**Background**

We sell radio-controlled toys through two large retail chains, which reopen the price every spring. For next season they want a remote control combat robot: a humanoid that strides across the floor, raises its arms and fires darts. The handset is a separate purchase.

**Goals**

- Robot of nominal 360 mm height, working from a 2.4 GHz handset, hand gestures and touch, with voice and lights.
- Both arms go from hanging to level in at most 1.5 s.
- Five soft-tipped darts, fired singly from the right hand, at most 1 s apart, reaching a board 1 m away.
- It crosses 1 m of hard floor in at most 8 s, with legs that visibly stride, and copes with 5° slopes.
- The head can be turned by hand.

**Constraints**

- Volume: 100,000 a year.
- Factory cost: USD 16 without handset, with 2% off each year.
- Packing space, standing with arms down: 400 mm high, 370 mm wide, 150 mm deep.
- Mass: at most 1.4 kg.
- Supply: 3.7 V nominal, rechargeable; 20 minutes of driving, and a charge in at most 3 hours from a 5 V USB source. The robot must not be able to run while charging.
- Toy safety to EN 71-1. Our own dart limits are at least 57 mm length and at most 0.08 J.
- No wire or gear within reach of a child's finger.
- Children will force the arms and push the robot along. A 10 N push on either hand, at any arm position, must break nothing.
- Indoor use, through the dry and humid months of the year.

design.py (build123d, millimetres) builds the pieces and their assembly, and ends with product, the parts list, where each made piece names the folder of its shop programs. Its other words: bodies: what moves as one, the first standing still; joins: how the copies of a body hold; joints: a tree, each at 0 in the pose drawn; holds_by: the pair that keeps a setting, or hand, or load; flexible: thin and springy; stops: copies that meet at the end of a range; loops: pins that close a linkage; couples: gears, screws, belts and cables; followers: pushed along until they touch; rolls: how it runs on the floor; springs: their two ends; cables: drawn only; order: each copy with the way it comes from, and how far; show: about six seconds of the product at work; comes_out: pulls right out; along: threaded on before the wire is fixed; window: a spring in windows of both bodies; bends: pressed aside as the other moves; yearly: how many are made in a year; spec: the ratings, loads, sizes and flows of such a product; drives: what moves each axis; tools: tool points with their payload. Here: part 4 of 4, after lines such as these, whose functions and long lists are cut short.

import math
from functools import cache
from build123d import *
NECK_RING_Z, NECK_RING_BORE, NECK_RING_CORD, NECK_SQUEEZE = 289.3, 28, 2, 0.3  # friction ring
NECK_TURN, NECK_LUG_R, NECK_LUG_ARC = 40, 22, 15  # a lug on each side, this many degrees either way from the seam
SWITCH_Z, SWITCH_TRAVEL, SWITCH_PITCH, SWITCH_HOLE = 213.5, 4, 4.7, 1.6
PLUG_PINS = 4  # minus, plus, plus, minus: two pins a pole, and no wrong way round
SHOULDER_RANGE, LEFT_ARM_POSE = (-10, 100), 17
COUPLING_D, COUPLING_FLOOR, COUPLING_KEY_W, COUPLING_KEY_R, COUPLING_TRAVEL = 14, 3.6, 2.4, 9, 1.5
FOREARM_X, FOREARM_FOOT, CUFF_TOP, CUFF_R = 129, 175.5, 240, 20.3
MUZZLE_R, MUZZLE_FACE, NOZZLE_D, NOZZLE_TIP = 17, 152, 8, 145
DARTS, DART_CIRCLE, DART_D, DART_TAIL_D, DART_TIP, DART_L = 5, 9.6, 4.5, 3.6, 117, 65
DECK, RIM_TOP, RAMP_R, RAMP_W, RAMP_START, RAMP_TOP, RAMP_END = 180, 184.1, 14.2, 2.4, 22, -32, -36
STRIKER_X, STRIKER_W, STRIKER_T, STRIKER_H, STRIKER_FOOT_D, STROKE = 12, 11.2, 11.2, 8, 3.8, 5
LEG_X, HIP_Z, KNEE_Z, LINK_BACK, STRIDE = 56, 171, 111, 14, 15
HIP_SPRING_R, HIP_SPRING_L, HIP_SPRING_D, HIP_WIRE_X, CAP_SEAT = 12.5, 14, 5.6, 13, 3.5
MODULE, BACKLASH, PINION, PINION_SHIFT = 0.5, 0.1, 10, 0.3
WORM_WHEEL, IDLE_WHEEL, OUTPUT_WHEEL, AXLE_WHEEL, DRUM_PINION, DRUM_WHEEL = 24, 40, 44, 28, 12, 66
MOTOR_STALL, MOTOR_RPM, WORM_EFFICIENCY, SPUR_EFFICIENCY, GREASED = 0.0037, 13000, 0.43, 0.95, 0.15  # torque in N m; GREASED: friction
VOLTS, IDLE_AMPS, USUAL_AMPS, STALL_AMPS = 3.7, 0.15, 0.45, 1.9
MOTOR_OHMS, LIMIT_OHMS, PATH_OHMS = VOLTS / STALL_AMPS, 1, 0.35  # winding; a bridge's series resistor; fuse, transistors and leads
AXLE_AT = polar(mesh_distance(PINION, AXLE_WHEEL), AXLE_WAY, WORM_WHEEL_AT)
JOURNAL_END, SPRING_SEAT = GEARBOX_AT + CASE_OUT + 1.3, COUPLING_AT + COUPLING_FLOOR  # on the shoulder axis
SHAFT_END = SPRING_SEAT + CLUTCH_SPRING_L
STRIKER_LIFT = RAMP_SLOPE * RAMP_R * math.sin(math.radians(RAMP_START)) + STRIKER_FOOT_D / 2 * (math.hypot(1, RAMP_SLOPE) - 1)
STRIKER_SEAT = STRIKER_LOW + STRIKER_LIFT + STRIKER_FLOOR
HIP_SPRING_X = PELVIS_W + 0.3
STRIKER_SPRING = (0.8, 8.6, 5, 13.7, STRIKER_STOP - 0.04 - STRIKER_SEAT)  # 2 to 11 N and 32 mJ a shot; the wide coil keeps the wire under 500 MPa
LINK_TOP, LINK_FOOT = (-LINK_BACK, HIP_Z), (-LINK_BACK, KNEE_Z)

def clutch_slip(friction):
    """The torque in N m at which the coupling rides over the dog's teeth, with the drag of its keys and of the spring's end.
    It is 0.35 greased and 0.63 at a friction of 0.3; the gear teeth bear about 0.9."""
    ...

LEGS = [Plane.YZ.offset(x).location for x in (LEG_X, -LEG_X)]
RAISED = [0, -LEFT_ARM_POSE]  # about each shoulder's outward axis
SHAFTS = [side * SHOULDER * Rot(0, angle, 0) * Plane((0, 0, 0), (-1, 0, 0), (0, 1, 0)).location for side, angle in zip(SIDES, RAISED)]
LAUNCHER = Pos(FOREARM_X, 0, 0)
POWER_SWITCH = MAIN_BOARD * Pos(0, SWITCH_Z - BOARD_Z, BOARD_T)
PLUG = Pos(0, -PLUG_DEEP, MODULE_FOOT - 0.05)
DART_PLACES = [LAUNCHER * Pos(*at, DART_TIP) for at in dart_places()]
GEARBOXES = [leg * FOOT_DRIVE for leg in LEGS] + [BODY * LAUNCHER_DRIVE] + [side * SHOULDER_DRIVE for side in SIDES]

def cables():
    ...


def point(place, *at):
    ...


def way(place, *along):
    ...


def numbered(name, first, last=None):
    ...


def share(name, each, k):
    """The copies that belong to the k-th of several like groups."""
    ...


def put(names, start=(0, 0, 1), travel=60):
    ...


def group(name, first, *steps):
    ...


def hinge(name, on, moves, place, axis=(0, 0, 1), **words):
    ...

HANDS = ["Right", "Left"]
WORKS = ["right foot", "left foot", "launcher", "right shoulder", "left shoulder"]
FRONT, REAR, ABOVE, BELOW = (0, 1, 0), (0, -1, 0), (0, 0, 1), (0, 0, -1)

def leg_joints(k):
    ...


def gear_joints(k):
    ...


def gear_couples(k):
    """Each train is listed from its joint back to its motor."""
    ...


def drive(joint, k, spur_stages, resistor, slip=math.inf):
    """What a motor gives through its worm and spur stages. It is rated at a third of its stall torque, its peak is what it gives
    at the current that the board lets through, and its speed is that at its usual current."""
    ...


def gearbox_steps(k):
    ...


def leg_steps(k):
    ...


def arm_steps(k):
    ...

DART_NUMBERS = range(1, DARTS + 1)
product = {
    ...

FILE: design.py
    "joints": [
        hinge("neck", "torso", "head", Pos(0, 0, NECK_RING_Z), range=[-NECK_TURN, NECK_TURN], holds_by=["Neck ring-1", "Torso rear-1"]),
        hinge("right shoulder", "torso", "right arm", SHAFTS[0], range=list(SHOULDER_RANGE)),
        hinge("left shoulder", "torso", "left arm", SHAFTS[1], BELOW, range=[end - LEFT_ARM_POSE for end in SHOULDER_RANGE]),
        *({"name": f"{hand} clutch", "type": "slide", "on": f"{hand} arm", "moves": f"{hand} coupling", "at": point(shaft, 0, 0, 0),
           "axis": way(shaft, 0, 0, 1), "range": [0, COUPLING_TRAVEL]} for hand, shaft in zip(("right", "left"), SHAFTS)),
        hinge("drum", "right arm", "drum", LAUNCHER * Pos(0, 0, DECK)),
        hinge("drum pinion", "right arm", "drum pinion", GEARBOXES[2] * Pos(*AXLE_AT)),
        {"name": "striker", "type": "slide", "on": "right arm", "moves": "striker", "at": point(LAUNCHER, STRIKER_X, 0, STRIKER_SEAT),
         "axis": [0, 0, 1], "range": [-STRIKER_LIFT, STROKE - STRIKER_LIFT]},
        *({"name": f"dart {n}", "type": "slide", "on": "drum", "moves": f"dart {n}", "at": point(place, 0, 0, DART_L - 10), "axis": [0, 0, -1],
           "range": [0, 60],
           "comes_out": True, "holds_by": ["Dart ring-1", f"Dart shaft-{n}"]} for n, place in zip(DART_NUMBERS, DART_PLACES)),
        *leg_joints(0),
        *leg_joints(1),
        *(joint for k in range(5) for joint in gear_joints(k)),
        {"name": "battery", "type": "slide", "on": "torso", "moves": "battery", "at": point(PLUG, 0, 0, 30), "axis": [0, 0, 1], "range": [0, 62],
         "comes_out": True, "holds_by": ["Battery pad-1", "Battery case-1"]},
        {"name": "power switch", "type": "slide", "on": "torso", "moves": "switch lever", "at": point(POWER_SWITCH, 0, 0, 4),
         "axis": way(POWER_SWITCH, 1, 0, 0), "range": [0, SWITCH_TRAVEL]},
    ],
    "stops": [
        *({"joint": "neck", "at": end, "between": ["Head rear-1", "Torso rear-1"]} for end in (-NECK_TURN, NECK_TURN)),
        *({"joint": WORKS[k + 3], "at": end + RAISED[k], "between": [f"{hand} pod {half}-1", f"Torso {half}-1"]} for k, hand in enumerate(HANDS)
          for end, half in zip(SHOULDER_RANGE, ("front", "rear"))),
        *({"joint": f"{hand.lower()} clutch", "at": end, "between": [f"Coupling-{k + 1}", other]} for k, hand in enumerate(HANDS)
          for end, other in ((0, f"Clutch dog-{k + 1}"), (COUPLING_TRAVEL, f"{hand} pod rear-1"))),
        *({"joint": f"{hand.lower()} hip", "at": end, "between": [f"{hand} thigh inner-1", f"{hand} pelvis-1"]} for hand in HANDS for end in (-STRIDE, STRIDE)),
    ],
    "loops": [{"between": [f"{hand.lower()} link", f"{hand.lower()} shin"], "at": point(leg, *LINK_FOOT), "axis": [1, 0, 0]} for hand, leg in zip(HANDS, LEGS)],
    "couples": [stage for k in range(5) for stage in gear_couples(k)],
    "followers": [{"joint": "striker", "between": ["Striker-1", "Ratchet wheel-1"], "toward": -1}],
    "bends": [["Switch leaf-1", "Coupling-1"], ["Switch leaf-2", "Coupling-2"], ["Switch leaf-3", "Ratchet wheel-1"],
              *([f"Socket contact-{n}", f"Plug pin-{n}"] for n in range(1, PLUG_PINS + 1))],
    "springs": [
        {"copy": "Striker spring-1", "from": ["striker", point(LAUNCHER, STRIKER_X, 0, STRIKER_SEAT)],
         "to": ["right arm", point(LAUNCHER, STRIKER_X, 0, STRIKER_SEAT + STRIKER_SPRING[4])]},
        *({"copy": f"Clutch spring-{k + 1}", "from": [f"{hand.lower()} coupling", point(SHAFTS[k], 0, 0, SPRING_SEAT)],
           "to": [f"{hand.lower()} arm", point(SHAFTS[k], 0, 0, SHAFT_END)]} for k, hand in enumerate(HANDS)),
        *({"copy": f"Hip spring-{k + 1}", "from": ["torso", [x, -HIP_SPRING_L / 2, HIP_Z + HIP_SPRING_R]],
           "to": [f"{HANDS[k].lower()} thigh", [x, HIP_SPRING_L / 2, HIP_Z + HIP_SPRING_R]], "window": True}
          for k, x in enumerate((HIP_SPRING_X, -HIP_SPRING_X))),
    ],
    # Supply: one 3.7 V cell, 6 A at most. Its module has a Micro-USB socket and a 4.2 V, 0.28 A charger, and is charged out of the robot.
    # Two 3 A pins a pole lead through a 2.6 A resettable fuse, which opens on a short, to a 15 A transistor (VBAT) and a small one for
    # the regulator: 3.0 V, 0.25 A for controller, memory, radio and sensors. The slide switch carries only their gates' current, and stops everything.
    # Each shoulder and foot motor (0.45 A in use, 0.7 A rated) has a bridge of 4 A transistors, whose series resistor holds it to 1.1 A, and its plug
    # is named after it; the shoulder plugs also carry the home switches. The launcher motor (1.6 A at most) has a low-side switch.
    # With the 0.12 ohm of cell and main fuse, all five starting together take 5.1 A, lamps and sound 0.3 A.
    # Each motor has a resettable fuse that holds 0.5 A and opens in a stall, and 100 nF on its tags.
    # The right arm's plug carries the launcher motor, the shot switch and a touch plate; the left arm's the hand lamp and a touch plate;
    # the head's the speaker (0.5 W amplifier), the eye board and a touch plate. Each plate has a screened lead and a touch detector of its own.
    # Gestures are read by two pulsed infrared emitters and a 38 kHz receiver behind the chest lens. The worms hold, so there are no brakes.
    "cables": cables(),
    "rolls": {"along": [0, 1, 0], "wheels": [["right wheels", "Tyre-1"], ["left wheels", "Tyre-3"], ["right idlers", "Idler-1"], ["left idlers", "Idler-3"]]},
    "drives": [
        *(drive(f"{hand.lower()} wheels", k, [AXLE_WHEEL / PINION], LIMIT_OHMS) for k, hand in enumerate(HANDS)),
        drive("drum", 2, [AXLE_WHEEL / PINION, DRUM_WHEEL / DRUM_PINION], resistor=0),
        *(drive(WORKS[k], k, [IDLE_WHEEL / PINION, OUTPUT_WHEEL / PINION], LIMIT_OHMS, clutch_slip(GREASED)) for k in (3, 4)),
    ],
    "tools": [{"on": "Muzzle-1", "at": [FOREARM_X, 0, NOZZLE_TIP], "payload_kg": 0.008}],
    "order": [
        {"put": ["Torso front-1"]},
        put("Chest lens-1", REAR),
        group("main board", "Main board-1", put(["Power switch-1", "Switch lever-1"], FRONT), put("Sensor hood-1", FRONT)),
        put("@main board", REAR),
        put(numbered("Board screw", 1, 4), REAR),
        *(step for k in (3, 4) for step in (gearbox_steps(k), put(f"@{WORKS[k]} drive", REAR, 80), put(share("Mount screw", 2, k - 2), REAR),
                                            put([f"Leaf switch-{k - 2}", f"Switch leaf-{k - 2}"], REAR), put(f"Switch screw-{k - 2}", REAR))),
        leg_steps(1),
        leg_steps(0),
        group("legs", "@left leg", put("@right leg", (1, 0, 0)), put(numbered("Pelvis screw", 1, 2), (1, 0, 0), 100)),
        put("@legs", REAR, 140),
        group("head", "Head front-1", put("Visor-1", FRONT), put("Eye board-1", REAR), put(numbered("Visor screw", 1, 2), REAR),
              put("Touch plate-1", REAR), put(["Ear-1", "Ear-2"], REAR),
              group("back of head", "Head rear-1", put("Speaker-1", FRONT)), put("@back of head", REAR), put(numbered("Head screw", 1, 3), REAR),
              put("Neck ring-1", BELOW)),
        put("@head", REAR, 80),
        # The arms go on while the back is off: their leads are laid in the open journals and plugged into the board
        *(step for k, hand in enumerate(HANDS) for step in (arm_steps(k), put(f"@{hand.lower()} arm", way(SHAFTS[k], 0, 0, 1)))),
        group("back", "Backpack-1", put(["Battery plug-1", *numbered("Plug pin", 1, PLUG_PINS)], FRONT), put(numbered("Battery pad", 1, 2), FRONT),
              put("Torso rear-1", FRONT), put(numbered("Backpack screw", 1, 4), FRONT)),
        put("@back", REAR, 80),  # the battery's lead is long enough to be plugged in at this distance
        put(numbered("Torso screw", 1, 5), REAR),
        *(step for k in (0, 1) for step in (put(f"Ring front-{k + 1}", FRONT), put(f"Ring rear-{k + 1}", REAR), put(share("Ring screw", 2, k), REAR))),
        group("battery", "Battery case-1",
              group("charger", "Charger board-1", put(["Battery socket-1", *numbered("Socket contact", 1, PLUG_PINS)], REAR)),
              group("cell", "Battery lid-1", put("@charger", REAR), put("Cell-1", REAR)), put("@cell", FRONT)),
        put("@battery", ABOVE, 80),
        *(step for n in DART_NUMBERS for step in (group(f"dart {n}", f"Dart shaft-{n}", put(f"Dart cup-{n}", BELOW, 20)), put(f"@dart {n}", BELOW, 45))),
    ],
    "show": [
        {"move": {"power switch": SWITCH_TRAVEL}, "seconds": 0.3},
        {"light": True, "seconds": 0.3},
        {"move": {"roll": 40, "right hip": 12, "left hip": -12, "left shoulder": 25}, "seconds": 0.7},
        {"move": {"roll": 100, "right hip": -12, "left hip": 12, "left shoulder": -20, "right shoulder": 35}, "seconds": 0.9},
        {"move": {"roll": 140, "right hip": 0, "left hip": 0, "right shoulder": 90, "left shoulder": 73, "neck": -25}, "seconds": 1.1},
        {"move": {"drum": 35}, "seconds": 0.4},
        {"move": {"drum": 40, "dart 3": 60}, "seconds": 0.3},
        {"move": {"drum": 107}, "seconds": 0.6},
        {"move": {"drum": 112, "dart 2": 60}, "seconds": 0.3},
        {"move": {"drum": 144, "left shoulder": 0, "neck": 25}, "seconds": 1},
    ],
    "spec": {"grams": 1120, "size": [335, 135, 360], "volts": VOLTS},
}
